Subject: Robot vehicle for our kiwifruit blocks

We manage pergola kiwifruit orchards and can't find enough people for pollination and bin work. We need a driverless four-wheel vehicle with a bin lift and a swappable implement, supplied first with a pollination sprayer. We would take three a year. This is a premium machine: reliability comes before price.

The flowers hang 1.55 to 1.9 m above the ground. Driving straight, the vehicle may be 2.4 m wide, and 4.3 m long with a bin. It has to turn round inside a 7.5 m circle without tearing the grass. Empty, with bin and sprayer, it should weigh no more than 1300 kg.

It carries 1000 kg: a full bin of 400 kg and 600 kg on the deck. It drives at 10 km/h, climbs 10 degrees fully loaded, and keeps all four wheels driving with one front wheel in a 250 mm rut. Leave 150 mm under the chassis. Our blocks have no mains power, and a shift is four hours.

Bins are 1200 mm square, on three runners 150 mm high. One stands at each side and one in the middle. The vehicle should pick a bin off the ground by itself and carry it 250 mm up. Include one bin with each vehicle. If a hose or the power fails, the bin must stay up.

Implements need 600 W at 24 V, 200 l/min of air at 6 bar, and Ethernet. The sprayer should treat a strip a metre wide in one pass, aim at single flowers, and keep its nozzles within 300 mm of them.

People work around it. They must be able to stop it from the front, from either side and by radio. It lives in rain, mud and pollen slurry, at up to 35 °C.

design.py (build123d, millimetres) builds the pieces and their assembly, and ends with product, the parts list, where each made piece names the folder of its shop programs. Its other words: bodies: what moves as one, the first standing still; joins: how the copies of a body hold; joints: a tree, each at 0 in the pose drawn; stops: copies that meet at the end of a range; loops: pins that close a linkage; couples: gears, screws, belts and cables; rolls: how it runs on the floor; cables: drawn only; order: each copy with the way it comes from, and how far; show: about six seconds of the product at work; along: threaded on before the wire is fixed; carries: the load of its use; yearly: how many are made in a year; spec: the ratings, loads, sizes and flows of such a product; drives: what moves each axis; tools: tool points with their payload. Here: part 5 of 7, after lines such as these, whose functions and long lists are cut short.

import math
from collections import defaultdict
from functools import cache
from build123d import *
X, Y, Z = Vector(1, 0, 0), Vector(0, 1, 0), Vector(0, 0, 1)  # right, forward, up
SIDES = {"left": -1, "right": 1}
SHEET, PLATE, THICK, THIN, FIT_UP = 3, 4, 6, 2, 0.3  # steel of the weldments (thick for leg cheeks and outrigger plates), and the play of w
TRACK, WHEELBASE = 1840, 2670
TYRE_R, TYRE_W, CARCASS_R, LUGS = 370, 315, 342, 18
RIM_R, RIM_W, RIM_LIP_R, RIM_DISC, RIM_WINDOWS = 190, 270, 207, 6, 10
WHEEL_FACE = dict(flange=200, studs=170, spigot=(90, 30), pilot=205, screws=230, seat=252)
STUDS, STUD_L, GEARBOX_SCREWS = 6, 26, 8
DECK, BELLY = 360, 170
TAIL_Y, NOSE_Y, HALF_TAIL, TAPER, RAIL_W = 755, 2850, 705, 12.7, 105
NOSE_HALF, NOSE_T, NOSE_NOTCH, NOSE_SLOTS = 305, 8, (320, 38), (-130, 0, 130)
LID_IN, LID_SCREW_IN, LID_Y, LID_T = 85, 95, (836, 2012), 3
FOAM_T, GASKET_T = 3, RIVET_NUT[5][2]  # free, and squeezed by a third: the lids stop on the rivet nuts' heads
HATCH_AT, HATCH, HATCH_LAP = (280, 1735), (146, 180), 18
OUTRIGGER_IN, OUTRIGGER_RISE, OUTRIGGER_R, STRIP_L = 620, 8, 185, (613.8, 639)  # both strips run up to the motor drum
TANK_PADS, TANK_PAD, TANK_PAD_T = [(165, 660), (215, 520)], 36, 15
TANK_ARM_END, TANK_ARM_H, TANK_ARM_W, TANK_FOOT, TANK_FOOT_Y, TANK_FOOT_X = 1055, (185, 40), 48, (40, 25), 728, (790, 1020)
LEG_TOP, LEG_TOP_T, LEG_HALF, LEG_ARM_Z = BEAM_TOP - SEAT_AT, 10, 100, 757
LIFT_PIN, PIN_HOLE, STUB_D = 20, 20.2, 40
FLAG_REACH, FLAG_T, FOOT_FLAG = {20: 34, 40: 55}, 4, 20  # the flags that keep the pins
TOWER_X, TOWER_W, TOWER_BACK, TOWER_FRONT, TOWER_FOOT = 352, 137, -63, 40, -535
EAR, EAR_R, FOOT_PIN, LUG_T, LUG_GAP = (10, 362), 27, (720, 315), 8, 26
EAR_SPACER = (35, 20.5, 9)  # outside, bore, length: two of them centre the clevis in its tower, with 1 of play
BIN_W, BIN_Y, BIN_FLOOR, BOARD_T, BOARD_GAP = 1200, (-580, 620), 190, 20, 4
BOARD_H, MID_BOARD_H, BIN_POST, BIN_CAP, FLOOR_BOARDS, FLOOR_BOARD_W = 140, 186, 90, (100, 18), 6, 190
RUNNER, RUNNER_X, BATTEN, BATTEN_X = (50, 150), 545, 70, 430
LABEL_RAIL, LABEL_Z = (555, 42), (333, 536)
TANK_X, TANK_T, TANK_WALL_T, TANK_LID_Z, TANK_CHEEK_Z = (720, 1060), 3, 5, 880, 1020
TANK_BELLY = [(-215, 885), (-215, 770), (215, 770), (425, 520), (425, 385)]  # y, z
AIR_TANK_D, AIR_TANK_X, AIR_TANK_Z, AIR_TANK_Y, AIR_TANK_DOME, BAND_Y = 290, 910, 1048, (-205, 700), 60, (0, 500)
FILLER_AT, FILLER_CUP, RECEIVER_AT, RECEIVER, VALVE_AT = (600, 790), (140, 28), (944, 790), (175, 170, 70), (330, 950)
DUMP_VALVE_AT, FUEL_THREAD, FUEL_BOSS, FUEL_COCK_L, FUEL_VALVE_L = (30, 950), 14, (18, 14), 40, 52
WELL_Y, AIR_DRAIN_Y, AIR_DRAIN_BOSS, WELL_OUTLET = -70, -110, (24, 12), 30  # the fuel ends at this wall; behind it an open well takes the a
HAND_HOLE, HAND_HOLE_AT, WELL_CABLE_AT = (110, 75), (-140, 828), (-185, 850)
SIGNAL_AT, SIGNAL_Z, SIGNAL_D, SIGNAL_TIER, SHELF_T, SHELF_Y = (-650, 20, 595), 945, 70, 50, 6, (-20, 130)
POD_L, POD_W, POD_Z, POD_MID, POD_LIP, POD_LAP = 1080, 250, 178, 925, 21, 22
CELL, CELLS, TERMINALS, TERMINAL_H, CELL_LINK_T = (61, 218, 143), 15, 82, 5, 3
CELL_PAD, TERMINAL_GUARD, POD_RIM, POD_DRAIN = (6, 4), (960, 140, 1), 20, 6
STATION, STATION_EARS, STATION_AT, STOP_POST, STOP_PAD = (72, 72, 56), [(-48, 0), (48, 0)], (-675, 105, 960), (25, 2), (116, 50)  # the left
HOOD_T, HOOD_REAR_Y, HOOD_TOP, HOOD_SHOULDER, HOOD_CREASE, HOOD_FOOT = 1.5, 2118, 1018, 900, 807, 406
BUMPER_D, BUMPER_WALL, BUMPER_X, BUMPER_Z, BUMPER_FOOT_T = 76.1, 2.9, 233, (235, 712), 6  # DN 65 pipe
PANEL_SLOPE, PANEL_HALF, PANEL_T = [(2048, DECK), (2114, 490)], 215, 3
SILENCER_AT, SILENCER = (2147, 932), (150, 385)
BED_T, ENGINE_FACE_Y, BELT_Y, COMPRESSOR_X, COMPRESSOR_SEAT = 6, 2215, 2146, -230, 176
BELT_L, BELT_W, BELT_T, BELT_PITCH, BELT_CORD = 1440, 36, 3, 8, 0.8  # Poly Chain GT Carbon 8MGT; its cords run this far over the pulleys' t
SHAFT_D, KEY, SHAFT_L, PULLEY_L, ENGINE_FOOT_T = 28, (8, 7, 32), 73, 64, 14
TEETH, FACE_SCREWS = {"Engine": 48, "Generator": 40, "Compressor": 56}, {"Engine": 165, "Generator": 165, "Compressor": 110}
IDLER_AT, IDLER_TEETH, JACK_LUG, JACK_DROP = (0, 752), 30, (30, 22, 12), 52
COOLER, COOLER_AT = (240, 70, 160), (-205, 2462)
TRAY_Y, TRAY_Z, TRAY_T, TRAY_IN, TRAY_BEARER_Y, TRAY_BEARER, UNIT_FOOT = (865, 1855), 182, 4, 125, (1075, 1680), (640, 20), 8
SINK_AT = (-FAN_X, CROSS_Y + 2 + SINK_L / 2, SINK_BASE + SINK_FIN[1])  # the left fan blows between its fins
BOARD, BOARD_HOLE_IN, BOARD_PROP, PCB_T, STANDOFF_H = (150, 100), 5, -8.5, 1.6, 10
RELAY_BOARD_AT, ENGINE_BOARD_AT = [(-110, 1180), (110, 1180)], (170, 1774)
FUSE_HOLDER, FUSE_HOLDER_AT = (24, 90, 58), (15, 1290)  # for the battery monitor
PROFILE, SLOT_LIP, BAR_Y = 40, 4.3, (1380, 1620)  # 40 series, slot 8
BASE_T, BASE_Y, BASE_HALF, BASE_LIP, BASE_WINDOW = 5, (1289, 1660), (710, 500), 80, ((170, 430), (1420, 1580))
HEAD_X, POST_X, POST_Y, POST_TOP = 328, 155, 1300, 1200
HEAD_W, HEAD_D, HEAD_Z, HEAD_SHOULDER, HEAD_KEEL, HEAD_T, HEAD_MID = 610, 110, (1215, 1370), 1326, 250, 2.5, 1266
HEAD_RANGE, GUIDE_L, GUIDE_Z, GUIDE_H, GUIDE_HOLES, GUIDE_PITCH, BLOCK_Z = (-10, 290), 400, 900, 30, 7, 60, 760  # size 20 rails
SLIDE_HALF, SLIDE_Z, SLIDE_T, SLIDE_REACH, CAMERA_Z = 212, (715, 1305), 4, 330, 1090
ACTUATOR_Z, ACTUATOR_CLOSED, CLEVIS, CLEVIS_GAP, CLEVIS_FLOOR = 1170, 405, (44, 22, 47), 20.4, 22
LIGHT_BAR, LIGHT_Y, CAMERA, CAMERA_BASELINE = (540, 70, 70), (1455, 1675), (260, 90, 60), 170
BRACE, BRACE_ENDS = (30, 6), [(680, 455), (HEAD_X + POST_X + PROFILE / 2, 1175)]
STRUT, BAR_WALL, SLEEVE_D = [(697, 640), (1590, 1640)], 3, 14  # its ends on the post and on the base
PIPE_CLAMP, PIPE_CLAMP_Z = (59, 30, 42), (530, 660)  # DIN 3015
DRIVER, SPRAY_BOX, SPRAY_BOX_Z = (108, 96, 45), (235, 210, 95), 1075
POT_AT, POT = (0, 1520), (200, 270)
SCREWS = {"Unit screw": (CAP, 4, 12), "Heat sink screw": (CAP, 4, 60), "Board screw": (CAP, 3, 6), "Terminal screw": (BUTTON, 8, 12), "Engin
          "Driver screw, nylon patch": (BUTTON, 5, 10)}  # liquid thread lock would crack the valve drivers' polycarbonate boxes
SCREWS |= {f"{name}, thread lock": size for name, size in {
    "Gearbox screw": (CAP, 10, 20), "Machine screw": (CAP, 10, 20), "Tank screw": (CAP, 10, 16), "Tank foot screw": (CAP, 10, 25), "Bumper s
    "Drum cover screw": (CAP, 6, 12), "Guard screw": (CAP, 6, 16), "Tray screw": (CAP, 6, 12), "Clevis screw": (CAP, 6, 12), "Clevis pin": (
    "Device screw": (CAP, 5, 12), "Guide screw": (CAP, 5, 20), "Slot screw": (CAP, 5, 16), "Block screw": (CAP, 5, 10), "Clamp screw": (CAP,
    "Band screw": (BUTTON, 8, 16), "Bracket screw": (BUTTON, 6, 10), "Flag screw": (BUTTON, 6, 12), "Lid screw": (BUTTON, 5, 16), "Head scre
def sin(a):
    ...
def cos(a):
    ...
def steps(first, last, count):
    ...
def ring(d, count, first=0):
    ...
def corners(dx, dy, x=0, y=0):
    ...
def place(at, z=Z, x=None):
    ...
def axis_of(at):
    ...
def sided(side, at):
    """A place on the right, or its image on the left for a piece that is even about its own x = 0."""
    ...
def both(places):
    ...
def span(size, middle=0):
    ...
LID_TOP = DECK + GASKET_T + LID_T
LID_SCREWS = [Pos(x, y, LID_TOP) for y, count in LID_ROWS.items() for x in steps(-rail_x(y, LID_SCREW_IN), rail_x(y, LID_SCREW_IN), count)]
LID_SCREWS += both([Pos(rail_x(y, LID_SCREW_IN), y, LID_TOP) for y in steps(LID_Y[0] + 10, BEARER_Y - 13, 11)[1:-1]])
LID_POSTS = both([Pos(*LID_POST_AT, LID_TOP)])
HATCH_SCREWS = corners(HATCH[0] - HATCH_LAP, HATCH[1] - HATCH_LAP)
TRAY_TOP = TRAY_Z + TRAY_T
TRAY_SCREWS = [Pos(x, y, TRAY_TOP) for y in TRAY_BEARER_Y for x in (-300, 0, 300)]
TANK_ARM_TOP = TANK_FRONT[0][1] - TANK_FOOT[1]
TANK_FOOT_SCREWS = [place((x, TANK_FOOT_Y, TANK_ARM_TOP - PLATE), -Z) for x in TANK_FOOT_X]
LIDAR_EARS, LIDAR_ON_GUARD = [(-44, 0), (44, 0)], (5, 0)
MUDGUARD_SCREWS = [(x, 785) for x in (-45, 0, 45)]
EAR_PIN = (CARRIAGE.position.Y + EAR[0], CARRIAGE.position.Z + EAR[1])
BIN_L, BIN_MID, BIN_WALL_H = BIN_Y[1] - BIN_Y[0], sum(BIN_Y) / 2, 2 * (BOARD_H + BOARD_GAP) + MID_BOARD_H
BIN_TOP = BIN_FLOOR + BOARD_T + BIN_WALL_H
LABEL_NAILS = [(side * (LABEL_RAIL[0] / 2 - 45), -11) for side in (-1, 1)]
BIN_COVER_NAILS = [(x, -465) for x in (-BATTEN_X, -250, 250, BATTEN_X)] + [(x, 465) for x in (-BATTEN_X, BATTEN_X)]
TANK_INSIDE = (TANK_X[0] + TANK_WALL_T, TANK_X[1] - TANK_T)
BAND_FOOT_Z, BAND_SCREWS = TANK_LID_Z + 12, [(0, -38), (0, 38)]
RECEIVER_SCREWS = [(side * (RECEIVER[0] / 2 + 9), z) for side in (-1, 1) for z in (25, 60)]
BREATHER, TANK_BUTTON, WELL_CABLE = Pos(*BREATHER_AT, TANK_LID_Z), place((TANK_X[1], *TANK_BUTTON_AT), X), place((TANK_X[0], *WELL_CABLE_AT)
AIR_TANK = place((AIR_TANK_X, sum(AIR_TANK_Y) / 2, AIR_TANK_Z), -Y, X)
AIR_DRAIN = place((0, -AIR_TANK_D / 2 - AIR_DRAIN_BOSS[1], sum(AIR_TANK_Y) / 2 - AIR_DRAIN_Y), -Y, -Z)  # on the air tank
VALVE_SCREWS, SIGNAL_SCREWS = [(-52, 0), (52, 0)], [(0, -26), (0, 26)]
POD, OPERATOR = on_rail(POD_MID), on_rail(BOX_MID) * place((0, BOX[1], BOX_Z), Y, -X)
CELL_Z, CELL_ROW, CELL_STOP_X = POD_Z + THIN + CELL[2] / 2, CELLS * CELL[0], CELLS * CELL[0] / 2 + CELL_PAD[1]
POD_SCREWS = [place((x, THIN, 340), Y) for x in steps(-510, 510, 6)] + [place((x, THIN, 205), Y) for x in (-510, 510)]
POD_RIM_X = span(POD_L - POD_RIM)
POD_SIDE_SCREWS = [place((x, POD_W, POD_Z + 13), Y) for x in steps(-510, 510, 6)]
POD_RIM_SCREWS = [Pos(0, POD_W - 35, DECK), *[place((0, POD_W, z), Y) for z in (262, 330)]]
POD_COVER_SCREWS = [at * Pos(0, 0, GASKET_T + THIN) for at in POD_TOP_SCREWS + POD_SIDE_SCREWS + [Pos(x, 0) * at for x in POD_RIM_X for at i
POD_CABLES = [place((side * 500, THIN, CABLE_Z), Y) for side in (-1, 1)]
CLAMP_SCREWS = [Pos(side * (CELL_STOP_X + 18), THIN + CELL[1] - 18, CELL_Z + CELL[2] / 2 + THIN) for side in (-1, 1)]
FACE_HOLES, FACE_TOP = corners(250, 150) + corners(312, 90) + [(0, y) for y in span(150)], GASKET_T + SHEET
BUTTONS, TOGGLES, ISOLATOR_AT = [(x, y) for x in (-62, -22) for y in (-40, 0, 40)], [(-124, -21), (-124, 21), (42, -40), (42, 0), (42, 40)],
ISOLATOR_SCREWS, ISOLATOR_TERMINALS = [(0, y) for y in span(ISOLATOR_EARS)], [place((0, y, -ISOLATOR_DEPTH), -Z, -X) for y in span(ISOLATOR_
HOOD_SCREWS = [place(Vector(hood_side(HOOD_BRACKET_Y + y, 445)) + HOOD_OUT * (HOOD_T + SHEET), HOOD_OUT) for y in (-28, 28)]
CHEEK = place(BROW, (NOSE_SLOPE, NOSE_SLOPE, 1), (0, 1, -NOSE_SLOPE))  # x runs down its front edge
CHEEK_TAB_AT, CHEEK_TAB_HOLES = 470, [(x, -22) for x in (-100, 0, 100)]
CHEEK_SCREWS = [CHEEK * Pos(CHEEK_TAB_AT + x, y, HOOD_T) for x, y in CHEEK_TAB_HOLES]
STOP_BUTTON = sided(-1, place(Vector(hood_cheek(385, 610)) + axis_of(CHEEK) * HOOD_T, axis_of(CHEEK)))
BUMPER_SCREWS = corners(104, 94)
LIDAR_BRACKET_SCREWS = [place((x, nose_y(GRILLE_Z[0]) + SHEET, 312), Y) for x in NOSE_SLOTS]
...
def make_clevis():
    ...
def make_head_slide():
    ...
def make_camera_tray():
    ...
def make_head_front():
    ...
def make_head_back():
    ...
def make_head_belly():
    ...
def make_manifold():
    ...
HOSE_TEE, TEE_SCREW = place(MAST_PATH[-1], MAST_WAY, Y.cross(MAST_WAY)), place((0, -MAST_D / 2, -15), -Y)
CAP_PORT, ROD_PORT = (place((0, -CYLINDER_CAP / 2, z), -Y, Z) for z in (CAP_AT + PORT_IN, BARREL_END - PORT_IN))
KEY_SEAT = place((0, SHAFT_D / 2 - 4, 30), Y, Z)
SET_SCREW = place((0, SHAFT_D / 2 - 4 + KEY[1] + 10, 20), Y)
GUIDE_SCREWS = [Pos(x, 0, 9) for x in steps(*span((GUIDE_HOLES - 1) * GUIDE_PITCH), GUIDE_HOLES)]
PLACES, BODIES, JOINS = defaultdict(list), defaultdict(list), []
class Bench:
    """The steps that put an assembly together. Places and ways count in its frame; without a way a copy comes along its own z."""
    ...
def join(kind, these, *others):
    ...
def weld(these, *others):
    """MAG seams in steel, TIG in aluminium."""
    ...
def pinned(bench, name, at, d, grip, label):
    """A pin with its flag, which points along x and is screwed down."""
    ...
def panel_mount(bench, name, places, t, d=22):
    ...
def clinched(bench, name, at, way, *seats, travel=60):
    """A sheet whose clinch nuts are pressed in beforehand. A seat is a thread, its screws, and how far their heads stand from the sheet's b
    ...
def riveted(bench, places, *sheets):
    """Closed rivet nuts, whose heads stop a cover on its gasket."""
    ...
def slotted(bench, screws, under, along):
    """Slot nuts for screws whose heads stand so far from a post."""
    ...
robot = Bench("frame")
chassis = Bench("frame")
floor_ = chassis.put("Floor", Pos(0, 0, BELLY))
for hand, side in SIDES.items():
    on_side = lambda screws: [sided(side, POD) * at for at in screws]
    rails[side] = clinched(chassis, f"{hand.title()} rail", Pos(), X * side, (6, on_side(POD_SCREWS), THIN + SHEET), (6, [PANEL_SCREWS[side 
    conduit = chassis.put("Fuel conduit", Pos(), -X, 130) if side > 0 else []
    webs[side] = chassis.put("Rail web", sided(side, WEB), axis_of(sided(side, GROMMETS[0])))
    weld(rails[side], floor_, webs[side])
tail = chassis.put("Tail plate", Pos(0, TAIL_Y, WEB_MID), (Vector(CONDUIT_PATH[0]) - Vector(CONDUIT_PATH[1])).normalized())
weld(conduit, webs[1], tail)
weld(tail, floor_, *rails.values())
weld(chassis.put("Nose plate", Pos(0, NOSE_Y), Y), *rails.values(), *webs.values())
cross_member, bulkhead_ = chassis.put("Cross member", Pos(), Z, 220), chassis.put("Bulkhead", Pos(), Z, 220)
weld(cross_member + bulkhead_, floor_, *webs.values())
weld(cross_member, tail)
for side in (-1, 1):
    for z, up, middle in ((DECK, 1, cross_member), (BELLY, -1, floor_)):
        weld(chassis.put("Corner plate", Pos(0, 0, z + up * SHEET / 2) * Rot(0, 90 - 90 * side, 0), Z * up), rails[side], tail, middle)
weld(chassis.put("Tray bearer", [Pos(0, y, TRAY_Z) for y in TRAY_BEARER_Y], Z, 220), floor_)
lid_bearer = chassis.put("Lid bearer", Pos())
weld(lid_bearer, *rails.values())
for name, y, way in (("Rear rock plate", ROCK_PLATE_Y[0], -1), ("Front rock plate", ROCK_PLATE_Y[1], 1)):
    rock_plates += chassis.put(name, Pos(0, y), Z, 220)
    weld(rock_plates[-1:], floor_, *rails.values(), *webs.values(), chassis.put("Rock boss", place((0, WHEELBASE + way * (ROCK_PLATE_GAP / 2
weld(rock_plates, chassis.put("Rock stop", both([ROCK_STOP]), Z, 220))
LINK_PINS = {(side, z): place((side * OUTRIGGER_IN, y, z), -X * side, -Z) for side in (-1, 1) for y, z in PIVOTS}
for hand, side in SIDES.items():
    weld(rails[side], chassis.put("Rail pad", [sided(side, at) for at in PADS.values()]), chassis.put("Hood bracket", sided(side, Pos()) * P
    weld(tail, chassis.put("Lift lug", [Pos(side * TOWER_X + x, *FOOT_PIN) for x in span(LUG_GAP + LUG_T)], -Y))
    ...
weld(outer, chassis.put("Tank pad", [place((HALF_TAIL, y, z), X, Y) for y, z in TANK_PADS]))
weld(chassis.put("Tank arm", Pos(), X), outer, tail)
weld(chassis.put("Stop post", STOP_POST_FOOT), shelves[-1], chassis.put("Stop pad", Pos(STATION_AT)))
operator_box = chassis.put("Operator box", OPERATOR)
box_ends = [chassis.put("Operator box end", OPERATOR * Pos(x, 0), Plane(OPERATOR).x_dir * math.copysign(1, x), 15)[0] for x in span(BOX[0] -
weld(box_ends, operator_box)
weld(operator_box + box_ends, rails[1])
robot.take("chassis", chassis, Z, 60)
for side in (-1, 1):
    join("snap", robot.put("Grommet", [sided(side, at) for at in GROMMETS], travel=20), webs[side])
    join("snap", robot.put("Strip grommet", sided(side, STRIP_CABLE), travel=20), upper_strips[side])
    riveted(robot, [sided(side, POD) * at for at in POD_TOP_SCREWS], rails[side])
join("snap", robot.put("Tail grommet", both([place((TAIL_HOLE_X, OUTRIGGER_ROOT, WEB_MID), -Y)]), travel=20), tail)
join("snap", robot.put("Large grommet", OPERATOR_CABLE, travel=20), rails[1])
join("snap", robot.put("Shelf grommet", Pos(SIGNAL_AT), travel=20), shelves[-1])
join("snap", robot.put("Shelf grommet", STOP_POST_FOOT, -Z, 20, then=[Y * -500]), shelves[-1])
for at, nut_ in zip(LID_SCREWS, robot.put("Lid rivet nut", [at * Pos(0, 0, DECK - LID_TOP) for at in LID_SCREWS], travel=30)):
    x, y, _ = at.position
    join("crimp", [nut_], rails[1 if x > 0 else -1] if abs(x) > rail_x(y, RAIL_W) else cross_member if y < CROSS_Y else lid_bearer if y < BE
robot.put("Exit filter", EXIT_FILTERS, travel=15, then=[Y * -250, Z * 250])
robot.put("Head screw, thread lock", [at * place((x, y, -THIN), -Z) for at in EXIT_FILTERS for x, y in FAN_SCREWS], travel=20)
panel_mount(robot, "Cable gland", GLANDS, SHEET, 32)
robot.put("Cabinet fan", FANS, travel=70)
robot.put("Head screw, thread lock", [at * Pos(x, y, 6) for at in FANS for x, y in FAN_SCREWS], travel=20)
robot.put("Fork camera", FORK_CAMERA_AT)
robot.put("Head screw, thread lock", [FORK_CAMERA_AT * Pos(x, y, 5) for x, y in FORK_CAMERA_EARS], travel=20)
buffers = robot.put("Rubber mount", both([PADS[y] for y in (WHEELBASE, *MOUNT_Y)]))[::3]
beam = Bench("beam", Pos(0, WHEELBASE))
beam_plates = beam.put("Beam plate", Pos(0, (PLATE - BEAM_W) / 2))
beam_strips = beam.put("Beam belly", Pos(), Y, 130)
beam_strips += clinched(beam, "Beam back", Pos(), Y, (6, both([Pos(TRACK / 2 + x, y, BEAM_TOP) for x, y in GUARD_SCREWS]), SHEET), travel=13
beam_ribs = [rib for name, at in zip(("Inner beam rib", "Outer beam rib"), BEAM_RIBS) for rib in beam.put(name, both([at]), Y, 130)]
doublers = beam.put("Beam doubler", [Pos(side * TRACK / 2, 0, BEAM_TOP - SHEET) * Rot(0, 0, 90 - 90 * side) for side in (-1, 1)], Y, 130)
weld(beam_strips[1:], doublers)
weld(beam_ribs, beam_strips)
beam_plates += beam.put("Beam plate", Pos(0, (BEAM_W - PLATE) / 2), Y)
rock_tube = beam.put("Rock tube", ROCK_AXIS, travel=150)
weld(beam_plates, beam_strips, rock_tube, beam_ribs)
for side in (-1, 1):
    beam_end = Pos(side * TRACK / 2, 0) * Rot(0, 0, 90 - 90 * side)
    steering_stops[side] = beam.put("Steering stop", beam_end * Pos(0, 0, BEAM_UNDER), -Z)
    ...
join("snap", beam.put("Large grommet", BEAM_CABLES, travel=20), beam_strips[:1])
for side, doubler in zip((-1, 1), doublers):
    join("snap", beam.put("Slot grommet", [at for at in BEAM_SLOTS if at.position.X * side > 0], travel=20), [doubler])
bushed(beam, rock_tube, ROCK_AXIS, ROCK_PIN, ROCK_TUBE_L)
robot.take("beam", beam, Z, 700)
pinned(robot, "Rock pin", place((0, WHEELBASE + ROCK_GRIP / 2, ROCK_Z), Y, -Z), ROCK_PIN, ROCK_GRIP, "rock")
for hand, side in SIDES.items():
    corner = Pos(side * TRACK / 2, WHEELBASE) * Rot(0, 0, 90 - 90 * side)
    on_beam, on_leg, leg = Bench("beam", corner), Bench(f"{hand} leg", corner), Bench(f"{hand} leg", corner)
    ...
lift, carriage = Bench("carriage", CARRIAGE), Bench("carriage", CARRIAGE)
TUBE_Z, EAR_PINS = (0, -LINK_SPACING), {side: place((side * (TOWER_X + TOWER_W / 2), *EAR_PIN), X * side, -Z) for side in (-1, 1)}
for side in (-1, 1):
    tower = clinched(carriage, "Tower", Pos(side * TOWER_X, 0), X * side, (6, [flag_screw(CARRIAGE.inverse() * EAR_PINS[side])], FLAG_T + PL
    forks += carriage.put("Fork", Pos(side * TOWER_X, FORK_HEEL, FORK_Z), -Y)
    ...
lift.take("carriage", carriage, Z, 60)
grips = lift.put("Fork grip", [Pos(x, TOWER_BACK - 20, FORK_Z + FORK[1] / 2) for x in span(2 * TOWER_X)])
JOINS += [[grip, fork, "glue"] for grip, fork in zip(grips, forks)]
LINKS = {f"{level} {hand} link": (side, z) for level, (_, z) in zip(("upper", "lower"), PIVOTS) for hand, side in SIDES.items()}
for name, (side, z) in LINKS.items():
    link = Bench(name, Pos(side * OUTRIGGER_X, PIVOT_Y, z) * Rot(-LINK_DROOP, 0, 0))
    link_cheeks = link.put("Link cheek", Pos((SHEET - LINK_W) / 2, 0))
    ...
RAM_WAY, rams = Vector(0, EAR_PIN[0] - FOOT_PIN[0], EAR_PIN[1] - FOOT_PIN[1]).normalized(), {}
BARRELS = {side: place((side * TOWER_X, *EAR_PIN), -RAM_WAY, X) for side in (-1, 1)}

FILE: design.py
for hand, side in SIDES.items():
    rams[hand] = robot.unit([("Lift cylinder barrel", BARRELS[side], f"{hand} barrel"), ("Lift cylinder rod", place((side * TOWER_X, *FOOT_PIN), -RAM_WAY, X), f"{hand} rod")], RAM_WAY, 800)
    pinned(robot, "Foot pin", place((side * (TOWER_X - LUG_GAP / 2 - LUG_T), *FOOT_PIN), -X * side, (0, sin(FOOT_FLAG), -cos(FOOT_FLAG))), LIFT_PIN, LUG_GAP + 2 * LUG_T, f"{hand} foot")
robot.take("bin lift", lift, Z, 100, then=[Y * -30, Z * 900])  # the towers come down over the standing cylinders
for name, (side, z) in LINKS.items():
    pinned(robot, "Link pin", LINK_PINS[side, z], LIFT_PIN, HALF_TAIL - OUTRIGGER_IN, name)
for hand, side in SIDES.items():
    on_carriage, on_barrel = Bench("carriage"), Bench(f"{hand} barrel", BARRELS[side])
    on_carriage.put("Ear spacer", [place((x, *EAR_PIN), X) for x in span(TOWER_W - 2 * PLATE - EAR_SPACER[2], side * TOWER_X)], Z)
    pinned(on_carriage, "Ear pin", EAR_PINS[side], LIFT_PIN, TOWER_W, f"{hand} ear")
    on_barrel.put("Port check valve", CAP_PORT, travel=30)
    robot.steps += on_carriage.steps + on_barrel.steps

# Cabinet
tray = Bench("frame")
tray.put("Gear tray", Pos(0, 0, TRAY_Z))
tray.put("Heat sink", place(on_tray(SINK_AT), Z, Y))

for name, (_, spots) in CABINET.items():
    tray.put(name, [Pos(on_tray(spot)) for spot in spots])
tray.put("Monitor fuse", Pos(on_tray(FUSE_HOLDER_AT)))
tray.put("Unit screw", UNIT_SCREWS, travel=100)
tray.put("Heat sink screw", SINK_SCREWS, travel=100)
tray.put("Lid post", [at * Pos(0, 0, TRAY_TOP - LID_TOP) for at in LID_POSTS], travel=100)
tray.put("Lid screw, thread lock", [at * place((0, 0, TRAY_Z - LID_TOP), -Z) for at in LID_POSTS], travel=20)
tray.put("Standoff", STANDOFFS, travel=100)
tray.put("Relay board", [Pos(x, y, TRAY_TOP + STANDOFF_H) for x, y in RELAY_BOARD_AT], travel=100)
tray.put("Engine board", Pos(*ENGINE_BOARD_AT, TRAY_TOP + STANDOFF_H), travel=100)
tray.put("Board screw", [at * Pos(0, 0, STANDOFF_H + PCB_T) for at in STANDOFFS], travel=100)
robot.take("gear tray", tray, Z, 220)
robot.put("Tray screw, thread lock", TRAY_SCREWS, travel=220)
robot.put("Lid gasket", Pos(0, 0, DECK))
cabinet_lid = robot.put("Cabinet lid", Pos(0, 0, DECK + GASKET_T))
robot.put("Front lid", Pos(0, 0, DECK + GASKET_T))
robot.put("Lid screw, thread lock", LID_SCREWS + LID_POSTS, travel=20)
for at in both([Pos(*HATCH_AT, LID_TOP)]):
    join("crimp", robot.put("Lid rivet nut", [at * Pos(x, y) for x, y in HATCH_SCREWS], travel=30), cabinet_lid)
    robot.put("Hatch gasket", at)
    robot.put("Hatch", at * Pos(0, 0, GASKET_T))
    robot.put("Lid screw, thread lock", [at * Pos(x, y, GASKET_T + LID_T) for x, y in HATCH_SCREWS], travel=20)

# Power unit, and the connection panel, whose roof slides in between belt and silencer
power, bed = Bench("frame"), Bench("frame")
engine_bed = bed.put("Engine bed", Pos(0, 0, BED_Z))
engine_plate = bed.put("Engine plate", Pos(0, ENGINE_FACE_Y), Z)
weld(engine_bed, engine_plate)
JACK = Pos(IDLER_AT[0], ENGINE_FACE_Y - BED_T - JACK_LUG[1] / 2, IDLER_AT[1] - JACK_DROP)
weld(engine_plate, bed.put("Jack lug", JACK, -Y))
weld(bed.put("Engine gusset", Pos(-48, ENGINE_FACE_Y, BED_Z + BED_T)), engine_bed, engine_plate)
power.take("engine bed", bed, Z, 60)
pulleys = {}
for name, at in MACHINES.items():
    power.unit([(name, at), (f"{name} shaft", at, name.lower())] + [("Silencer", Pos(0, *SILENCER_AT))] * (name == "Engine"), Y, 420)
    power.put("Machine screw, thread lock", [at * Pos(x, y, BED_T) for x, y in ring(FACE_SCREWS[name], 4, 45)])
    shaft = Bench(name.lower(), at)
    shaft.put("Key", KEY_SEAT, travel=12)
    pulleys[name] = shaft.put(f"{name} pulley", Pos(), travel=80)[0]
    shaft.put("Pulley set screw", SET_SCREW, travel=20)
    power.steps += shaft.steps
power.put("Engine bolt", [MACHINES["Engine"] * at for at in ENGINE_FEET], travel=40)
power.put("Engine nut", [MACHINES["Engine"] * at * Pos(0, 0, -ENGINE_FOOT_T - BED_T) * Rot(180, 0, 0) for at in ENGINE_FEET], travel=30)
IDLER = place((IDLER_AT[0], ENGINE_FACE_Y, IDLER_AT[1]), -Y, X)
power.steps.append({"put": [power.lay("Timing belt", place((0, BELT_Y + BELT_W, 0), -Y, X))], "in_place": "wound"})  # the endless belt is laid slack over its three pulleys
pulleys["Idler"] = power.unit([("Idler axle", IDLER), ("Idler roller", IDLER, "idler")], -Z, 12, then=[Y * -100])[1]  # it goes in low in its slot, so the carbon cords are never levered over a flange
power.put("Stud nut", IDLER * Rot(180, 0, 0), travel=30)
power.put("Jack screw, thread lock", JACK * place((0, 0, JACK_DROP - 15 - SCREWS["Jack screw, thread lock"][2]), -Z))
power.put("Aftercooler", Pos(*COOLER_AT, BED_Z + BED_T), travel=200)
power.put("Device screw, thread lock", [Pos(COOLER_AT[0] + x, COOLER_AT[1] + y, BED_Z + BED_T + 5) for x, y in COOLER_SCREWS], travel=20)
robot.take("power unit", power, Z, 700)
for at in BED_SCREWS:
    robot.put("Bed screw, thread lock", at, travel=30, then=[X * math.copysign(200, at.position.X), Z * 700])
panel_ = Bench("frame")
panel_.put("Connection panel", Pos())
for name, spots, d in (("Module socket", SOCKETS, 32), ("Charge socket", CHARGE_SOCKETS, 32), ("Blanking plug", SPARE_WAYS, 22), ("Air coupling", COUPLINGS, 22)):
    panel_mount(panel_, name, [PANEL * Pos(x, y) for x, y in spots], PANEL_T, d)
robot.take("connection panel", panel_, Z, 10, then=[Y * -170, Z * 700])
robot.put("Flag screw, thread lock", PANEL_SCREWS, travel=20)

# Battery pods and operator's panel
for hand, side in SIDES.items():
    pod, shell, lined, on_pod = (Bench("frame", sided(side, POD)) for _ in range(4))
    pod_tray = shell.put("Pod tray", Pos())
    row_ends = [Pos(end * CELL_STOP_X, THIN + CELL[1] / 2, POD_Z + THIN) * Rot(0, 0, 90 - 90 * end) for end in (-1, 1)]
    cell_stops = [clinched(shell, "Cell stop", at, Z, (6, [screw], THIN + SHEET), travel=200) for at, screw in zip(row_ends, CLAMP_SCREWS)]
    pod_ends, pod_rims = shell.put("Pod end", [Pos(x, 0) for x in span(POD_L - THIN)], Z, 200), shell.put("Pod rim", [Pos(x, 0) for x in POD_RIM_X], Y + Z)
    weld(pod_tray, pod_ends, pod_rims, *cell_stops)
    JOINS += [[end, rim, "weld"] for end, rim in zip(pod_ends, pod_rims)]
    pod.take(f"{hand} pod shell", shell, Z, 60)
    riveted(pod, POD_SIDE_SCREWS, pod_tray)
    for x, rim in zip(POD_RIM_X, pod_rims):
        riveted(pod, [Pos(x, 0) * at for at in POD_RIM_SCREWS], [rim])
    for at, cell_stop in zip(row_ends, cell_stops):
        join("glue", pod.put("Cell pad", at * place((0, 0, CELL[2] / 2), -X, Y)), cell_stop)
    join("snap", pod.put("Grommet", POD_CABLES, -Y, 20), pod_tray)
    cell_x = steps(*span(CELL_ROW - CELL[0]), CELLS)
    pod.put("Cell", [Pos(x, THIN, CELL_Z) for x in cell_x], Z, 200, singly=True)
    terminal = lambda x, top, out=0: place((x, THIN + CELL[1] + TERMINAL_H + out, CELL_Z + (top - 0.5) * TERMINALS), Y, X)
    bridges = [terminal(x + CELL[0] / 2, k % 2 == 0) for k, x in enumerate(cell_x[:-1])]
    pod.put("Pack fuse", bridges.pop(CELLS // 2 - 1))
    pod.put("Cell link", bridges)
    pod.put("Cable lug", [terminal(cell_x[0], False) * Rot(0, 0, 180), terminal(cell_x[-1], True)])
    pod.put("Terminal screw", [terminal(x, top, CELL_LINK_T) for x in cell_x for top in (False, True)])
    pod.put("Cell clamp", Pos(), Z)
    pod.put("Bracket screw, thread lock", CLAMP_SCREWS)
    on_pod.take(f"{hand} pod", pod, Y, 100)
    on_pod.put("Bracket screw, thread lock", POD_SCREWS, travel=300)
    pod_cover = lined.put("Pod cover", Pos())
    join("glue", pod_cover, lined.put("Terminal guard", place((0, POD_W + GASKET_T, POD_Z + POD_LIP + 3 + TERMINAL_GUARD[1] / 2), -Y, X)))
    on_pod.put("Pod gasket", Pos(), Y + Z)
    on_pod.take(f"{hand} pod cover", lined, Y + Z, 60)
    on_pod.put("Lid screw, thread lock", POD_COVER_SCREWS, travel=20)
    robot.steps += on_pod.steps
face_, on_isolator = Bench("frame", OPERATOR * Pos(0, 0, FACE_TOP)), Bench("frame", OPERATOR * Pos(*ISOLATOR_AT, FACE_TOP))
clinched(face_, "Operator face", Pos(0, 0, -SHEET), Z, (5, [Pos(ISOLATOR_AT[0] + x, ISOLATOR_AT[1] + y) for x, y in ISOLATOR_SCREWS], SHEET))
for name, spots in (("Push button", BUTTONS), ("Selector switch", TOGGLES)):
    panel_mount(face_, name, [Pos(x, y) for x, y in spots], SHEET)
on_isolator.put("Battery isolator", Pos(), travel=70)
on_isolator.put("Head screw, thread lock", [Pos(x, y, 5) for x, y in ISOLATOR_SCREWS])
on_isolator.put("Cable lug", ISOLATOR_TERMINALS)
on_isolator.put("Terminal screw", [at * Pos(0, 0, CELL_LINK_T) for at in ISOLATOR_TERMINALS])
face_.steps += on_isolator.steps
riveted(robot, [OPERATOR * Pos(x, y) for x, y in FACE_HOLES], operator_box)
robot.put("Operator gasket", OPERATOR)
robot.take("operator's panel", face_, axis_of(OPERATOR), 90)
robot.put("Lid screw, thread lock", [OPERATOR * Pos(x, y, FACE_TOP) for x, y in FACE_HOLES], travel=20)
LEFT_STATION = Pos(STATION_AT)
robot.unit([("Emergency stop station", LEFT_STATION), ("Emergency stop head", LEFT_STATION * Pos(0, 0, STATION[2]))], axis_of(LEFT_STATION), 60)
robot.put("Head screw, thread lock", [LEFT_STATION * Pos(x, y, 5) for x, y in STATION_EARS], travel=70)

# Tank housing, air tank and signal tower
housing = Bench("frame")
tank_cheeks = housing.put("Inner tank cheek", Pos(TANK_X[0], 0))
TANK_AXIS = Pos(sum(TANK_INSIDE) / 2, 0)
belly_, front_, top_ = housing.put("Tank belly", TANK_AXIS, X, 320), housing.put("Tank front", TANK_AXIS, X, 320), housing.put("Tank top", TANK_AXIS * Pos(0, 0, TANK_LID_Z), X, 320)
tank_cheeks += housing.put("Outer tank cheek", Pos(TANK_INSIDE[1], 0), X)
weld(belly_ + front_ + top_, tank_cheeks)
weld(top_, belly_, front_, housing.put("Band pad", [Pos(AIR_TANK_X, y, BAND_FOOT_Z) for y in BAND_Y]))
RECEIVER_SEAT, FILLER = place((RECEIVER_AT[0], TANK_BELLY[0][0] - 10, RECEIVER_AT[1]), -Y, X), place((TANK_X[1] - FILLER_CUP[1], *FILLER_AT), X)
weld(belly_, front_, housing.put("Receiver pad", RECEIVER_SEAT))
weld(tank_cheeks[1:], housing.put("Filler neck", FILLER))
weld(top_, housing.put("Fuel boss", BREATHER))
weld(front_, housing.put("Fuel boss", TANK_AXIS * FUEL_TAP), housing.put("Tank foot", Pos(0, TANK_FOOT_Y, TANK_ARM_TOP), -Z))
FUEL_VALVE = TANK_AXIS * FUEL_TAP * Pos(0, 0, FUEL_BOSS[1] + FUEL_COCK_L)
housing.put("Fuel cock", FUEL_VALVE * Pos(0, 0, -FUEL_COCK_L))
housing.put("Fuel shut-off valve", FUEL_VALVE)
housing.put("Filler cap", FILLER * Pos(0, 0, 8))
housing.put("Tank breather", BREATHER * Pos(0, 0, FUEL_BOSS[1]))
housing.put("Emergency stop button", TANK_BUTTON)
housing.put("Panel nut M22", TANK_BUTTON * Pos(0, 0, -TANK_T) * Rot(180, 0, 0), travel=45, then=[Z * 200])
join("snap", housing.put("Tank grommet", WELL_CABLE, travel=20), tank_cheeks[:1])
robot.take("tank housing", housing, X, 100)
robot.put("Tank screw, thread lock", [place((TANK_INSIDE[0], y, z), X) for y, z in TANK_PADS])
robot.put("Tank foot screw, thread lock", TANK_FOOT_SCREWS)
bands = robot.put("Tank band", [Pos(AIR_TANK_X, y, BAND_FOOT_Z) for y in BAND_Y], travel=200)
robot.put("Band screw, thread lock", [Pos(AIR_TANK_X + x, y + dy, BAND_FOOT_Z + 5) for y in BAND_Y for x, dy in BAND_SCREWS], travel=30)
join("clamp", bands, robot.put("Air tank", AIR_TANK, travel=1000))
robot.put("Drain cock", AIR_TANK * AIR_DRAIN, travel=45, then=[Y * (HAND_HOLE_AT[0] - AIR_DRAIN_Y), X * 250])
robot.unit([("Radio stop receiver", RECEIVER_SEAT), ("Receiver lid", RECEIVER_SEAT * Pos(0, 0, RECEIVER[2]))], -Y, 60)
robot.put("Device screw, thread lock", [RECEIVER_SEAT * Pos(x, y, 4) for x, y in RECEIVER_SCREWS])
VALVE, DUMP_VALVE = (place((TANK_X[0], *at), -X, Y) for at in (VALVE_AT, DUMP_VALVE_AT))
robot.put("Lift valve block", VALVE)
robot.put("Air dump valve", DUMP_VALVE)
robot.put("Device screw, thread lock", [at * Pos(x, y, 6) for at in (VALVE, DUMP_VALVE) for x, y in VALVE_SCREWS])
SIGNAL_TIERS = ["Green lamp", "Amber lamp", "Red lamp", "Signal tower cap"]
robot.unit([("Signal tower stalk", Pos(SIGNAL_AT)), *[(name, Pos(*SIGNAL_AT[:2], SIGNAL_Z + 25 + k * SIGNAL_TIER)) for k, name in enumerate(SIGNAL_TIERS)]], Z, 300)
robot.put("Device screw, thread lock", [Pos(SIGNAL_AT) * Pos(x, y, 6) for x, y in SIGNAL_SCREWS], travel=150, then=[X * -400])

# Wheels and mudguards
tyres = {}
for axle, y in (("rear", 0), ("front", WHEELBASE)):
    for hand, side in SIDES.items():
        name, hub = f"{axle} {hand} wheel", place((side * TRACK / 2, y, TYRE_R), X * side, Y if axle == "rear" else Z)
        wheel = Bench(name)
        tyres[name] = wheel.unit([("Tyre", place(hub.position, X, Y)), ("Rim", hub)], X * side, 400)[0]
        wheel.put("Stud nut", [hub * Pos(u, v, RIM_DISC) for u, v in ring(WHEEL_FACE["studs"], STUDS)], travel=160)
        robot.steps += wheel.steps
for hand, side in SIDES.items():
    on_leg = Bench(f"{hand} leg", Pos(side * TRACK / 2, WHEELBASE))
    on_leg.put("Mudguard", Pos(), -Y)
    on_leg.put("Bracket screw, thread lock", [place((x, -LEG_HALF - THIN, z), -Y) for x, z in MUDGUARD_SCREWS], travel=20)
    robot.steps += on_leg.steps

# Bumper and hood
guard_ = Bench("frame")
pipes, elbows = [], []
for k, (name, run) in enumerate(zip(("Bumper stay", "Bumper leg", "Bumper", "Bumper leg", "Bumper stay"), BUMPER_RUNS)):
    corner, way = Vector(BUMPER_PATH[k]), run.normalized()
    if k:
        last = BUMPER_RUNS[k - 1].normalized()
        elbows += guard_.put("Bumper elbow" if k in (2, 3) else "Bumper return bend", place(corner - last * BUMPER_BACKS[k], last, way - last * way.dot(last)))
    pipes += guard_.put(name, place(corner + way * BUMPER_BACKS[k], way))
JOINS += [[elbow, pipe, "weld"] for k, elbow in enumerate(elbows) for pipe in pipes[k:k + 2]]
BUMPER_FEET = both([place((BUMPER_X, NOSE_Y + NOSE_T, BUMPER_Z[0]), Y, X)])
JOINS += [[foot, stay, "weld"] for foot, stay in zip(guard_.put("Bumper foot", BUMPER_FEET, -Y), pipes[::4])]
weld(pipes[1::2], clinched(guard_, "Grille", Pos(), Y, (6, LIDAR_BRACKET_SCREWS, SHEET)))
for side, pipe in zip((-1, 1), pipes[1::2]):
    tab = CHEEK * Pos(CHEEK_TAB_AT, 0, -SHEET / 2) * place((0, 0, 0), Y, Z)
    weld([pipe], clinched(guard_, "Cheek tab", sided(side, tab), X * side, (6, [sided(side, at) for at in CHEEK_SCREWS], HOOD_T + SHEET)))
robot.take("bumper", guard_, Y, 100)
robot.put("Bumper screw, thread lock", [at * Pos(x, y, BUMPER_FOOT_T) for at in BUMPER_FEET for x, y in BUMPER_SCREWS], travel=30)
clinched(robot, "Lidar bracket", Pos(), Y, (5, [NOSE_LIDAR * Pos(x, y) for x, y in LIDAR_EARS], SHEET))
robot.put("Bracket screw, thread lock", [at * Pos(0, 0, SHEET) for at in LIDAR_BRACKET_SCREWS], travel=20)
robot.put("Lidar", NOSE_LIDAR)
robot.put("Device screw, thread lock", [NOSE_LIDAR * Pos(x, y, 6) for x, y in LIDAR_EARS], travel=20)
hood = Bench("frame")
spine, flanks = hood.put("Hood spine", Pos()), {}
for hand, side in SIDES.items():
    flanks[side] = clinched(hood, f"{hand.title()} hood flank", Pos(), X * side, (6, [sided(side, at) for at in HOOD_SCREWS], HOOD_T + SHEET))
    weld(spine, flanks[side])
    weld(hood.put(f"{hand.title()} hood cheek", Pos(), X * side + Y + Z), spine, flanks[side])
panel_mount(hood, "Emergency stop button", [STOP_BUTTON], HOOD_T)
robot.take("hood", hood, Z, 800)
robot.put("Bracket screw, thread lock", both(HOOD_SCREWS + CHEEK_SCREWS), travel=20)

# Pollination module
module = Bench("frame")
module.put("Module base", Pos())
module.put("Post", [Pos(side * HEAD_X + x, POST_Y + PROFILE / 2, BASE_TOP) for side in (-1, 1) for x in span(2 * POST_X)])
module.put("Post screw, thread lock", POST_SCREWS, travel=40)
module.put("Pollen pressure pot", Pos(*POT_AT, BASE_TOP))
module.put("Head screw, thread lock", [Pos(POT_AT[0] + x, POT_AT[1] + y, BASE_TOP + 4) for x, y in POT_SCREWS], travel=20)
clamp_screws, strut_screws = [at * screw for at in PIPE_CLAMPS for screw in PIPE_CLAMP_SCREWS], both([Pos(STRUT_X, 0) * at for at in STRUT_SCREWS])

slotted(module, clamp_screws, PIPE_CLAMP[2], Z)
slotted(module, strut_screws, BRACE[1], Z)
module.put("Strut", [Pos(x, 0) for x in span(2 * STRUT_X)], Y + Z)
module.put("Slot screw, thread lock", strut_screws, travel=30)
actuators = {}
for hand, side in SIDES.items():
    middle = Pos(side * HEAD_X, 0)
    fixed, (moving, slide, head, body_, spray) = Bench("frame", middle), (Bench(f"{hand} head", middle) for _ in range(5))
    guides = [place((x, POST_FRONT, GUIDE_Z), Y, Z) for x in span(2 * GUIDE_X)]
    guide_screws = [at * screw for at in guides for screw in GUIDE_SCREWS]
    brace_top = place((side * GUIDE_X, POST_Y - BRACE[1], BRACE_ENDS[1][1]), -Y)
    box_screws = [place((x, POST_Y - 5, SPRAY_BOX_Z + z), -Y) for x, z in SPRAY_BOX_SCREWS] * (side > 0)
    for screws, under in ((guide_screws, 9), (TIE_SCREWS, SLIDE_T), (box_screws, 5), ([brace_top], BRACE[1])):
        slotted(fixed, screws, under, Z)
    for at in guides:
        fixed.put("Guide rail", at)
    fixed.put("Guide screw, thread lock", guide_screws, travel=30)
    fixed.put("Post tie", Pos(0, POST_Y, ACTUATOR_FOOT_Z), -Y)
    (x0, z0), (x1, z1) = BRACE_ENDS
    brace_foot = place((side * (x0 - HEAD_X), POST_Y - BRACE[1] / 2, z0), -Y, (side * (x1 - x0), 0, z1 - z0))
    fixed.put("Brace", brace_foot, X * side + Z, 150)
    if box_screws:
        fixed.put("Spray controller", place((0, POST_Y, SPRAY_BOX_Z), -Y, X))
    fixed.put("Slot screw, thread lock", TIE_SCREWS + box_screws + [brace_top], travel=30)
    fixed.put("Flag screw, thread lock", brace_foot * Pos(0, 0, BRACE[1] / 2 + BASE_T), travel=20)
    foot_clevis, head_clevis = place((0, POST_Y, ACTUATOR_FOOT_Z), Y, X), place((0, SLIDE_Y, ACTUATOR_Z), -Y, X)
    fixed.put("Clevis", foot_clevis)
    fixed.put("Clevis screw, thread lock", FOOT_CLEVIS_SCREWS, travel=30)
    moving.put("Guide block", [place((x, POST_FRONT, BLOCK_Z), Y, Z) for x in span(2 * GUIDE_X)], Z, 500)
    weld(slide.put("Head slide", Pos()), clinched(slide, "Camera tray", Pos(), Z, (5, CAMERA_TRAY_SCREWS, 5 + SLIDE_T)))
    slide.put("Clevis", head_clevis)
    slide.put("Clevis screw, thread lock", HEAD_CLEVIS_SCREWS, travel=30)
    actuators[hand] = slide.unit([("Head actuator rod", place((0, ACTUATOR_Y, ACTUATOR_FOOT_Z), -Z, X), "frame"), ("Head actuator housing", place((0, ACTUATOR_Y, ACTUATOR_Z), -Z, X))], -Y, 80)
    slide.put("Clevis pin, thread lock", place((CLEVIS[0] / 2, ACTUATOR_Y, ACTUATOR_Z), X))
    moving.take(f"{hand} slide", slide, Y, 100)
    moving.put("Block screw, thread lock", BLOCK_SCREWS, travel=20)
    driver_screws = [DRIVER_AT * Pos(x, y, 4) for x, y in DRIVER_SCREWS]
    head_front = clinched(body_, "Head front", Pos(0, SLIDE_Y - HEAD_T / 2), Y, (5, HEAD_SCREWS, SLIDE_T + HEAD_T), (4, CAP_SCREWS[3:], THIN + HEAD_T))
    head_belly = body_.put("Head belly", Pos(0, HEAD_Y), -Y, 120)
    weld(head_belly, head_front, clinched(body_, "Head back", Pos(0, SLIDE_Y - HEAD_D + HEAD_T / 2), -Y, (5, driver_screws, 4 + HEAD_T), (4, CAP_SCREWS[:3], THIN + HEAD_T)))
    head.take(f"{hand} head body", body_, Z, 60)
    join("snap", head.put("Head grommet", Pos(0, HEAD_Y) * sided(side, HEAD_HOSE), travel=20), head_belly)
    head.put("Valve driver", DRIVER_AT)
    head.put("Driver screw, nylon patch", driver_screws, travel=20)
    gallery = Pos(0, HEAD_Y, GALLERY_Z)
    spray.put("Spray manifold", gallery)
    spray.put("Flushing plug", [gallery * at for at in FLUSH_PLUGS])
    spray.put("Nozzle valve", [gallery * at for at in NOZZLE_SEATS])
    spray.put("Hose fitting", gallery * MANIFOLD_INLET)
    spray.put("Head cap", Pos(0, HEAD_Y))
    spray.put("Device screw, thread lock", [Pos(x, HEAD_Y + y, HEAD_Z[1] + THIN) for x, y in MANIFOLD_SCREWS], travel=20)
    head.take(f"{hand} spray bar", spray, Z, 100)
    head.put("Cap screw, thread lock", CAP_SCREWS, travel=20)
    moving.take(f"{hand} head", head, Z, 120)
    moving.put("Head screw, thread lock", HEAD_SCREWS, travel=20)
    for y in LIGHT_Y:
        moving.unit([("Light bar", Pos(0, y, CAMERA_Z)), ("Light bar lens", Pos(0, y, CAMERA_Z + LIGHT_BAR[2] - 3))], Z, 100)
    moving.put("Stereo camera", Pos(0, CAMERA_Y, CAMERA_Z))
    moving.put("Device screw, thread lock", CAMERA_TRAY_SCREWS, travel=20)
    foot_pin = Bench("frame", middle)
    foot_pin.put("Clevis pin, thread lock", place((CLEVIS[0] / 2, ACTUATOR_Y, ACTUATOR_FOOT_Z), X), travel=50, then=[Z * -100, Y * -200])
    module.steps += fixed.steps + moving.steps + foot_pin.steps
halves, mast = module.put("Pipe clamp half", PIPE_CLAMPS), module.put("Hose mast", Pos(), -Y)
join("clamp", mast, halves, module.put("Pipe clamp half", [at * Pos(0, 0, PIPE_CLAMP[2]) * Rot(180, 0, 0) for at in PIPE_CLAMPS], -Y))
module.put("Clamp screw, thread lock", clamp_screws)
module.put("Hose tee", HOSE_TEE, travel=40)
module.put("Lid screw, thread lock", HOSE_TEE * TEE_SCREW, travel=20)
bars = [robot.put(name, Pos(0, y, BASE_Z - PROFILE / 2)) for name, y in zip(("Rear bar", "Front bar"), BAR_Y)]
robot.put("Bar sleeve", [at * Pos(0, 0, BAR_WALL - PROFILE - BASE_T) for at in BASE_SCREWS])
join("crimp", robot.put("Bar rivet nut", [Pos(x, BAR_Y[1], BASE_Z) for x in span(2 * STRUT_X)], travel=30), bars[1])
robot.take("module", module, Z, 100)
for name, screws in (("Strut screw", both([Pos(STRUT_X, 0) * STRUT_FOOT])), ("Module screw", BASE_SCREWS)):
    for at in screws:
        robot.put(f"{name}, thread lock", at, travel=80, then=[X * math.copysign(700, at.position.X)])

# Bin
crate, canopy, on_forks = Bench("carriage", Pos(0, BIN_MID, BIN_FLOOR + BOARD_T)), Bench("carriage", Pos(0, BIN_MID, BIN_TOP + BIN_CAP[1] + BATTEN)), Bench("carriage")
INSIDE = (BIN_W / 2 - BOARD_T, BIN_L / 2 - BOARD_T)
COURSES = [(False, BOARD_H / 2), (True, BIN_WALL_H / 2), (False, BIN_WALL_H - BOARD_H / 2)]
crate.put("Bin post", [Pos(i * INSIDE[0], j * INSIDE[1]) * Rot(0, 0, turn) for i, j, turn in ((-1, -1, 0), (1, -1, 90), (1, 1, 180), (-1, 1, 270))])
for side in (-1, 1):
    for wide, z in COURSES:
        crate.put("Wide side board" if wide else "Side board", Pos(side * (BIN_W - BOARD_T) / 2, 0, z) * Rot(0, 0, 90), X * side)
    crate.put("Nail", [place((side * BIN_W / 2, y, z + dz), X * side) for _, z in COURSES for y in span(2 * INSIDE[1] - 60) for dz in (-22, 22)], travel=80)
for end in (-1, 1):
    for wide, z in COURSES:
        crate.put("Green end board" if wide else "End board", Pos(0, end * (BIN_L - BOARD_T) / 2, z), Y * end)
    crate.put("Nail", [place((x, end * BIN_L / 2, z + dz), Y * end) for _, z in COURSES for x in span(2 * INSIDE[0] - 60) for dz in (-42, 42)], travel=80)
FLOOR_Y = steps(*span(BIN_L - FLOOR_BOARD_W), FLOOR_BOARDS)
floor_boards = crate.put("Floor board", [Pos(0, y, -BOARD_T / 2) for y in FLOOR_Y], -Z)
crate.put("Nail", [place((x, y, -BOARD_T), -Z) for y in FLOOR_Y for x in span(BIN_W - BOARD_T)], travel=80)
crate.put("Runner", [Pos(x, 0, -BOARD_T - RUNNER[1] / 2) * Rot(0, 0, 90) for x in (-RUNNER_X, 0, RUNNER_X)], -Z)
crate.put("Nail", [Pos(x, y * 0.9) for x in (-RUNNER_X, 0, RUNNER_X) for y in FLOOR_Y], travel=600)
caps = crate.put("Bin cap", [Pos(0, y, BIN_WALL_H + BIN_CAP[1] / 2) for y in span(BIN_L - BIN_CAP[0])])
crate.put("Nail", [Pos(x, y, BIN_WALL_H + BIN_CAP[1]) for x, y in corners(2 * INSIDE[0] - 36, 2 * INSIDE[1] - 36)], travel=80)
for z in LABEL_Z:
    label = place((0, -BIN_L / 2, z - BIN_FLOOR - BOARD_T), -Y, X)
    crate.put("Label rail", label)
    crate.put("Tack", [label * Pos(x, y, THIN) for x, y in LABEL_NAILS], travel=30)
battens = canopy.put("Batten", [Pos(x, 0, -BATTEN / 2) * Rot(0, 0, 90) for x in span(2 * BATTEN_X)])
canopy.put("Cover board", Pos(0, BIN_COVER_NAILS[0][1], -BATTEN / 2))
canopy.put("Bin cover", Pos())
canopy.put("Tack", [Pos(x, y, 1) for x, y in BIN_COVER_NAILS], travel=30)
on_forks.take("bin", crate, -Y, 1300)
on_forks.take("bin cover", canopy, Z, 100)
join("rests", floor_boards[1:2] + floor_boards[-1:], grips)
join("rests", battens, caps)
robot.steps += on_forks.steps


def copies(piece, name):
    return [at * piece for at in PLACES[name]]


if __name__ == "__main__":
    assembly = Compound(children=[
        *copies(make_floor(), "Floor"),  # Floor
        *copies(make_right_rail(), "Right rail"),  # Right rail
        *copies(make_left_rail(), "Left rail"),  # Left rail
        *copies(make_rail_web(), "Rail web"),  # Rail web
        *copies(make_tail_plate(), "Tail plate"),  # Tail plate
        *copies(make_nose_plate(), "Nose plate"),  # Nose plate
        *copies(make_corner_plate(), "Corner plate"),  # Corner plate
        *copies(make_cross_member(), "Cross member"),  # Cross member
        *copies(make_bulkhead(), "Bulkhead"),  # Bulkhead
        *copies(make_tray_bearer(), "Tray bearer"),  # Tray bearer
        *copies(make_lid_bearer(), "Lid bearer"),  # Lid bearer
        *copies(make_rear_rock_plate(), "Rear rock plate"),  # Rear rock plate
        *copies(make_front_rock_plate(), "Front rock plate"),  # Front rock plate
        *copies(make_rock_boss(), "Rock boss"),  # Rock boss
        *copies(make_rock_stop(), "Rock stop"),  # Rock stop
        *copies(make_rail_pad(), "Rail pad"),  # Rail pad
        *copies(make_hood_bracket(), "Hood bracket"),  # Hood bracket
        *copies(make_lift_lug(), "Lift lug"),  # Lift lug
        *copies(make_inner_outrigger_plate(), "Inner outrigger plate"),  # Inner outrigger plate
        *copies(make_upper_outrigger_strip(), "Upper outrigger strip"),  # Upper outrigger strip
        *copies(make_lower_outrigger_strip(), "Lower outrigger strip"),  # Lower outrigger strip
        *copies(make_signal_shelf(), "Signal shelf"),  # Signal shelf
        *copies(make_stop_post(), "Stop post"),  # Stop post
        *copies(make_stop_pad(), "Stop pad"),  # Stop pad
        *copies(make_outer_outrigger_plate(), "Outer outrigger plate"),  # Outer outrigger plate
        *copies(make_drum(), "Motor drum"),  # Motor drum
        *copies(make_left_rear_drum(), "Left rear drum"),  # Left rear drum
        *copies(make_right_rear_drum(), "Right rear drum"),  # Right rear drum
        *copies(make_drive_ring(), "Drive ring"),  # Drive ring
        *copies(make_tank_pad(), "Tank pad"),  # Tank pad
        *copies(make_tank_arm(), "Tank arm"),  # Tank arm
        *copies(make_horn_strip(), "Horn strip"),  # Horn strip
        *copies(make_fuel_conduit(), "Fuel conduit"),  # Fuel conduit
        *copies(make_operator_box(), "Operator box"),  # Operator box
        *copies(make_operator_box_end(), "Operator box end"),  # Operator box end
        *copies(make_beam_plate(), "Beam plate"),  # Beam plate
        *copies(make_beam_belly(), "Beam belly"),  # Beam belly
        *copies(make_beam_back(), "Beam back"),  # Beam back
        *copies(make_rock_tube(), "Rock tube"),  # Rock tube
        *copies(make_beam_skirt(), "Beam skirt"),  # Beam skirt
        *copies(make_inner_beam_rib(), "Inner beam rib"),  # Inner beam rib
        *copies(make_outer_beam_rib(), "Outer beam rib"),  # Outer beam rib
        *copies(make_beam_doubler(), "Beam doubler"),  # Beam doubler
        *copies(make_steering_ring(), "Steering ring"),  # Steering ring
        *copies(make_steering_stop(), "Steering stop"),  # Steering stop
        *copies(make_rub_bar(), "Rub bar"),  # Rub bar
        *copies(make_rock_pin(), "Rock pin"),  # Rock pin
        *copies(make_rock_pin_flag(), "Rock pin flag"),  # Rock pin flag
        *copies(make_pin_flag(), "Pin flag"),  # Pin flag
        *copies(make_leg_top(), "Leg top"),  # Leg top
        *copies(make_leg_cheek(), "Leg cheek"),  # Leg cheek
        *copies(make_opposite_leg_cheek(), "Opposite leg cheek"),  # Opposite leg cheek
        *copies(make_leg_belly(), "Leg belly"),  # Leg belly
        *copies(make_leg_nose(), "Leg nose"),  # Leg nose
        *copies(make_leg_web(), "Leg web"),  # Leg web
        *copies(make_leg_back(), "Leg back"),  # Leg back
        *copies(make_steering_dog(), "Steering dog"),  # Steering dog
        *copies(make_drum_cover(), "Drum cover"),  # Drum cover
        *copies(make_motor_guard(), "Motor guard"),  # Motor guard
        *copies(make_mudguard(), "Mudguard"),  # Mudguard
        *copies(make_middle_tube(), "Middle tube"),  # Middle tube

        *copies(make_tower(), "Tower"),  # Tower
        *copies(make_fork(), "Fork"),  # Fork
        *copies(make_fork_cheek(), "Fork cheek"),  # Fork cheek
        *copies(make_heel_plate(), "Heel plate"),  # Heel plate
        *copies(make_tower_strap(), "Tower strap"),  # Tower strap
        *copies(make_outer_tube(), "Outer tube"),  # Outer tube
        *copies(make_tube_tie(), "Tube tie"),  # Tube tie
        *copies(make_tube_web(), "Tube web"),  # Tube web
        *copies(make_fork_grip(), "Fork grip"),  # Fork grip
        *copies(make_stub(), "Stub"),  # Stub
        *copies(make_link_cheek(), "Link cheek"),  # Link cheek
        *copies(make_link_strip(), "Link strip"),  # Link strip
        *copies(make_link_rear_boss(), "Link rear boss"),  # Link rear boss
        *copies(make_link_front_boss(), "Link front boss"),  # Link front boss
        *copies(make_link_pin(), "Link pin"),  # Link pin
        *copies(make_foot_pin(), "Foot pin"),  # Foot pin
        *copies(make_ear_pin(), "Ear pin"),  # Ear pin
        *copies(make_ear_spacer(), "Ear spacer"),  # Ear spacer
        *copies(make_gear_tray(), "Gear tray"),  # Gear tray
        *copies(make_lid_post(), "Lid post"),  # Lid post
        *copies(make_relay_board(), "Relay board"),  # Relay board
        *copies(make_engine_board(), "Engine board"),  # Engine board
        *copies(make_lid_gasket(), "Lid gasket"),  # Lid gasket
        *copies(make_hatch_gasket(), "Hatch gasket"),  # Hatch gasket
        *copies(make_cabinet_lid(), "Cabinet lid"),  # Cabinet lid
        *copies(make_front_lid(), "Front lid"),  # Front lid
        *copies(make_hatch(), "Hatch"),  # Hatch
        *copies(make_engine_bed(), "Engine bed"),  # Engine bed
        *copies(make_engine_plate(), "Engine plate"),  # Engine plate
        *copies(make_engine_gusset(), "Engine gusset"),  # Engine gusset
        *copies(make_jack_lug(), "Jack lug"),  # Jack lug
        *copies(make_pod_tray(), "Pod tray"),  # Pod tray
        *copies(make_pod_end(), "Pod end"),  # Pod end
        *copies(make_pod_rim(), "Pod rim"),  # Pod rim
        *copies(make_pod_gasket(), "Pod gasket"),  # Pod gasket
        *copies(make_cell_stop(), "Cell stop"),  # Cell stop
        *copies(make_cell_pad(), "Cell pad"),  # Cell pad
        *copies(make_terminal_guard(), "Terminal guard"),  # Terminal guard
        *copies(make_cell_link(), "Cell link"),  # Cell link
        *copies(make_cell_clamp(), "Cell clamp"),  # Cell clamp
        *copies(make_pod_cover(), "Pod cover"),  # Pod cover
        *copies(make_operator_face(), "Operator face"),  # Operator face
        *copies(make_operator_gasket(), "Operator gasket"),  # Operator gasket
        *copies(make_inner_tank_cheek(), "Inner tank cheek"),  # Inner tank cheek
        *copies(make_tank_belly(), "Tank belly"),  # Tank belly
        *copies(make_tank_front(), "Tank front"),  # Tank front
        *copies(make_tank_top(), "Tank top"),  # Tank top
        *copies(make_outer_tank_cheek(), "Outer tank cheek"),  # Outer tank cheek
        *copies(make_band_pad(), "Band pad"),  # Band pad
        *copies(make_tank_foot(), "Tank foot"),  # Tank foot
        *copies(make_receiver_pad(), "Receiver pad"),  # Receiver pad
        *copies(make_bumper(), "Bumper"),  # Bumper
        *copies(make_bumper_stay(), "Bumper stay"),  # Bumper stay
        *copies(make_bumper_leg(), "Bumper leg"),  # Bumper leg
        *copies(make_bumper_foot(), "Bumper foot"),  # Bumper foot
        *copies(make_grille(), "Grille"),  # Grille
        *copies(make_cheek_tab(), "Cheek tab"),  # Cheek tab
        *copies(make_lidar_bracket(), "Lidar bracket"),  # Lidar bracket
        *copies(make_hood_spine(), "Hood spine"),  # Hood spine
        *copies(make_left_hood_flank(), "Left hood flank"),  # Left hood flank
        *copies(make_right_hood_flank(), "Right hood flank"),  # Right hood flank
        *copies(make_left_hood_cheek(), "Left hood cheek"),  # Left hood cheek
        *copies(make_right_hood_cheek(), "Right hood cheek"),  # Right hood cheek
        *copies(make_connection_panel(), "Connection panel"),  # Connection panel
        *copies(make_module_base(), "Module base"),  # Module base
        *copies(make_post(), "Post"),  # Post
        *copies(make_post_tie(), "Post tie"),  # Post tie
        *copies(make_brace(), "Brace"),  # Brace
        *copies(make_strut(), "Strut"),  # Strut
        *copies(make_bar_sleeve(), "Bar sleeve"),  # Bar sleeve
        *copies(make_clevis(), "Clevis"),  # Clevis
        *copies(make_head_slide(), "Head slide"),  # Head slide
        *copies(make_camera_tray(), "Camera tray"),  # Camera tray
        *copies(make_head_front(), "Head front"),  # Head front
        *copies(make_head_belly(), "Head belly"),  # Head belly
        *copies(make_head_back(), "Head back"),  # Head back
        *copies(make_manifold(), "Spray manifold"),  # Spray manifold
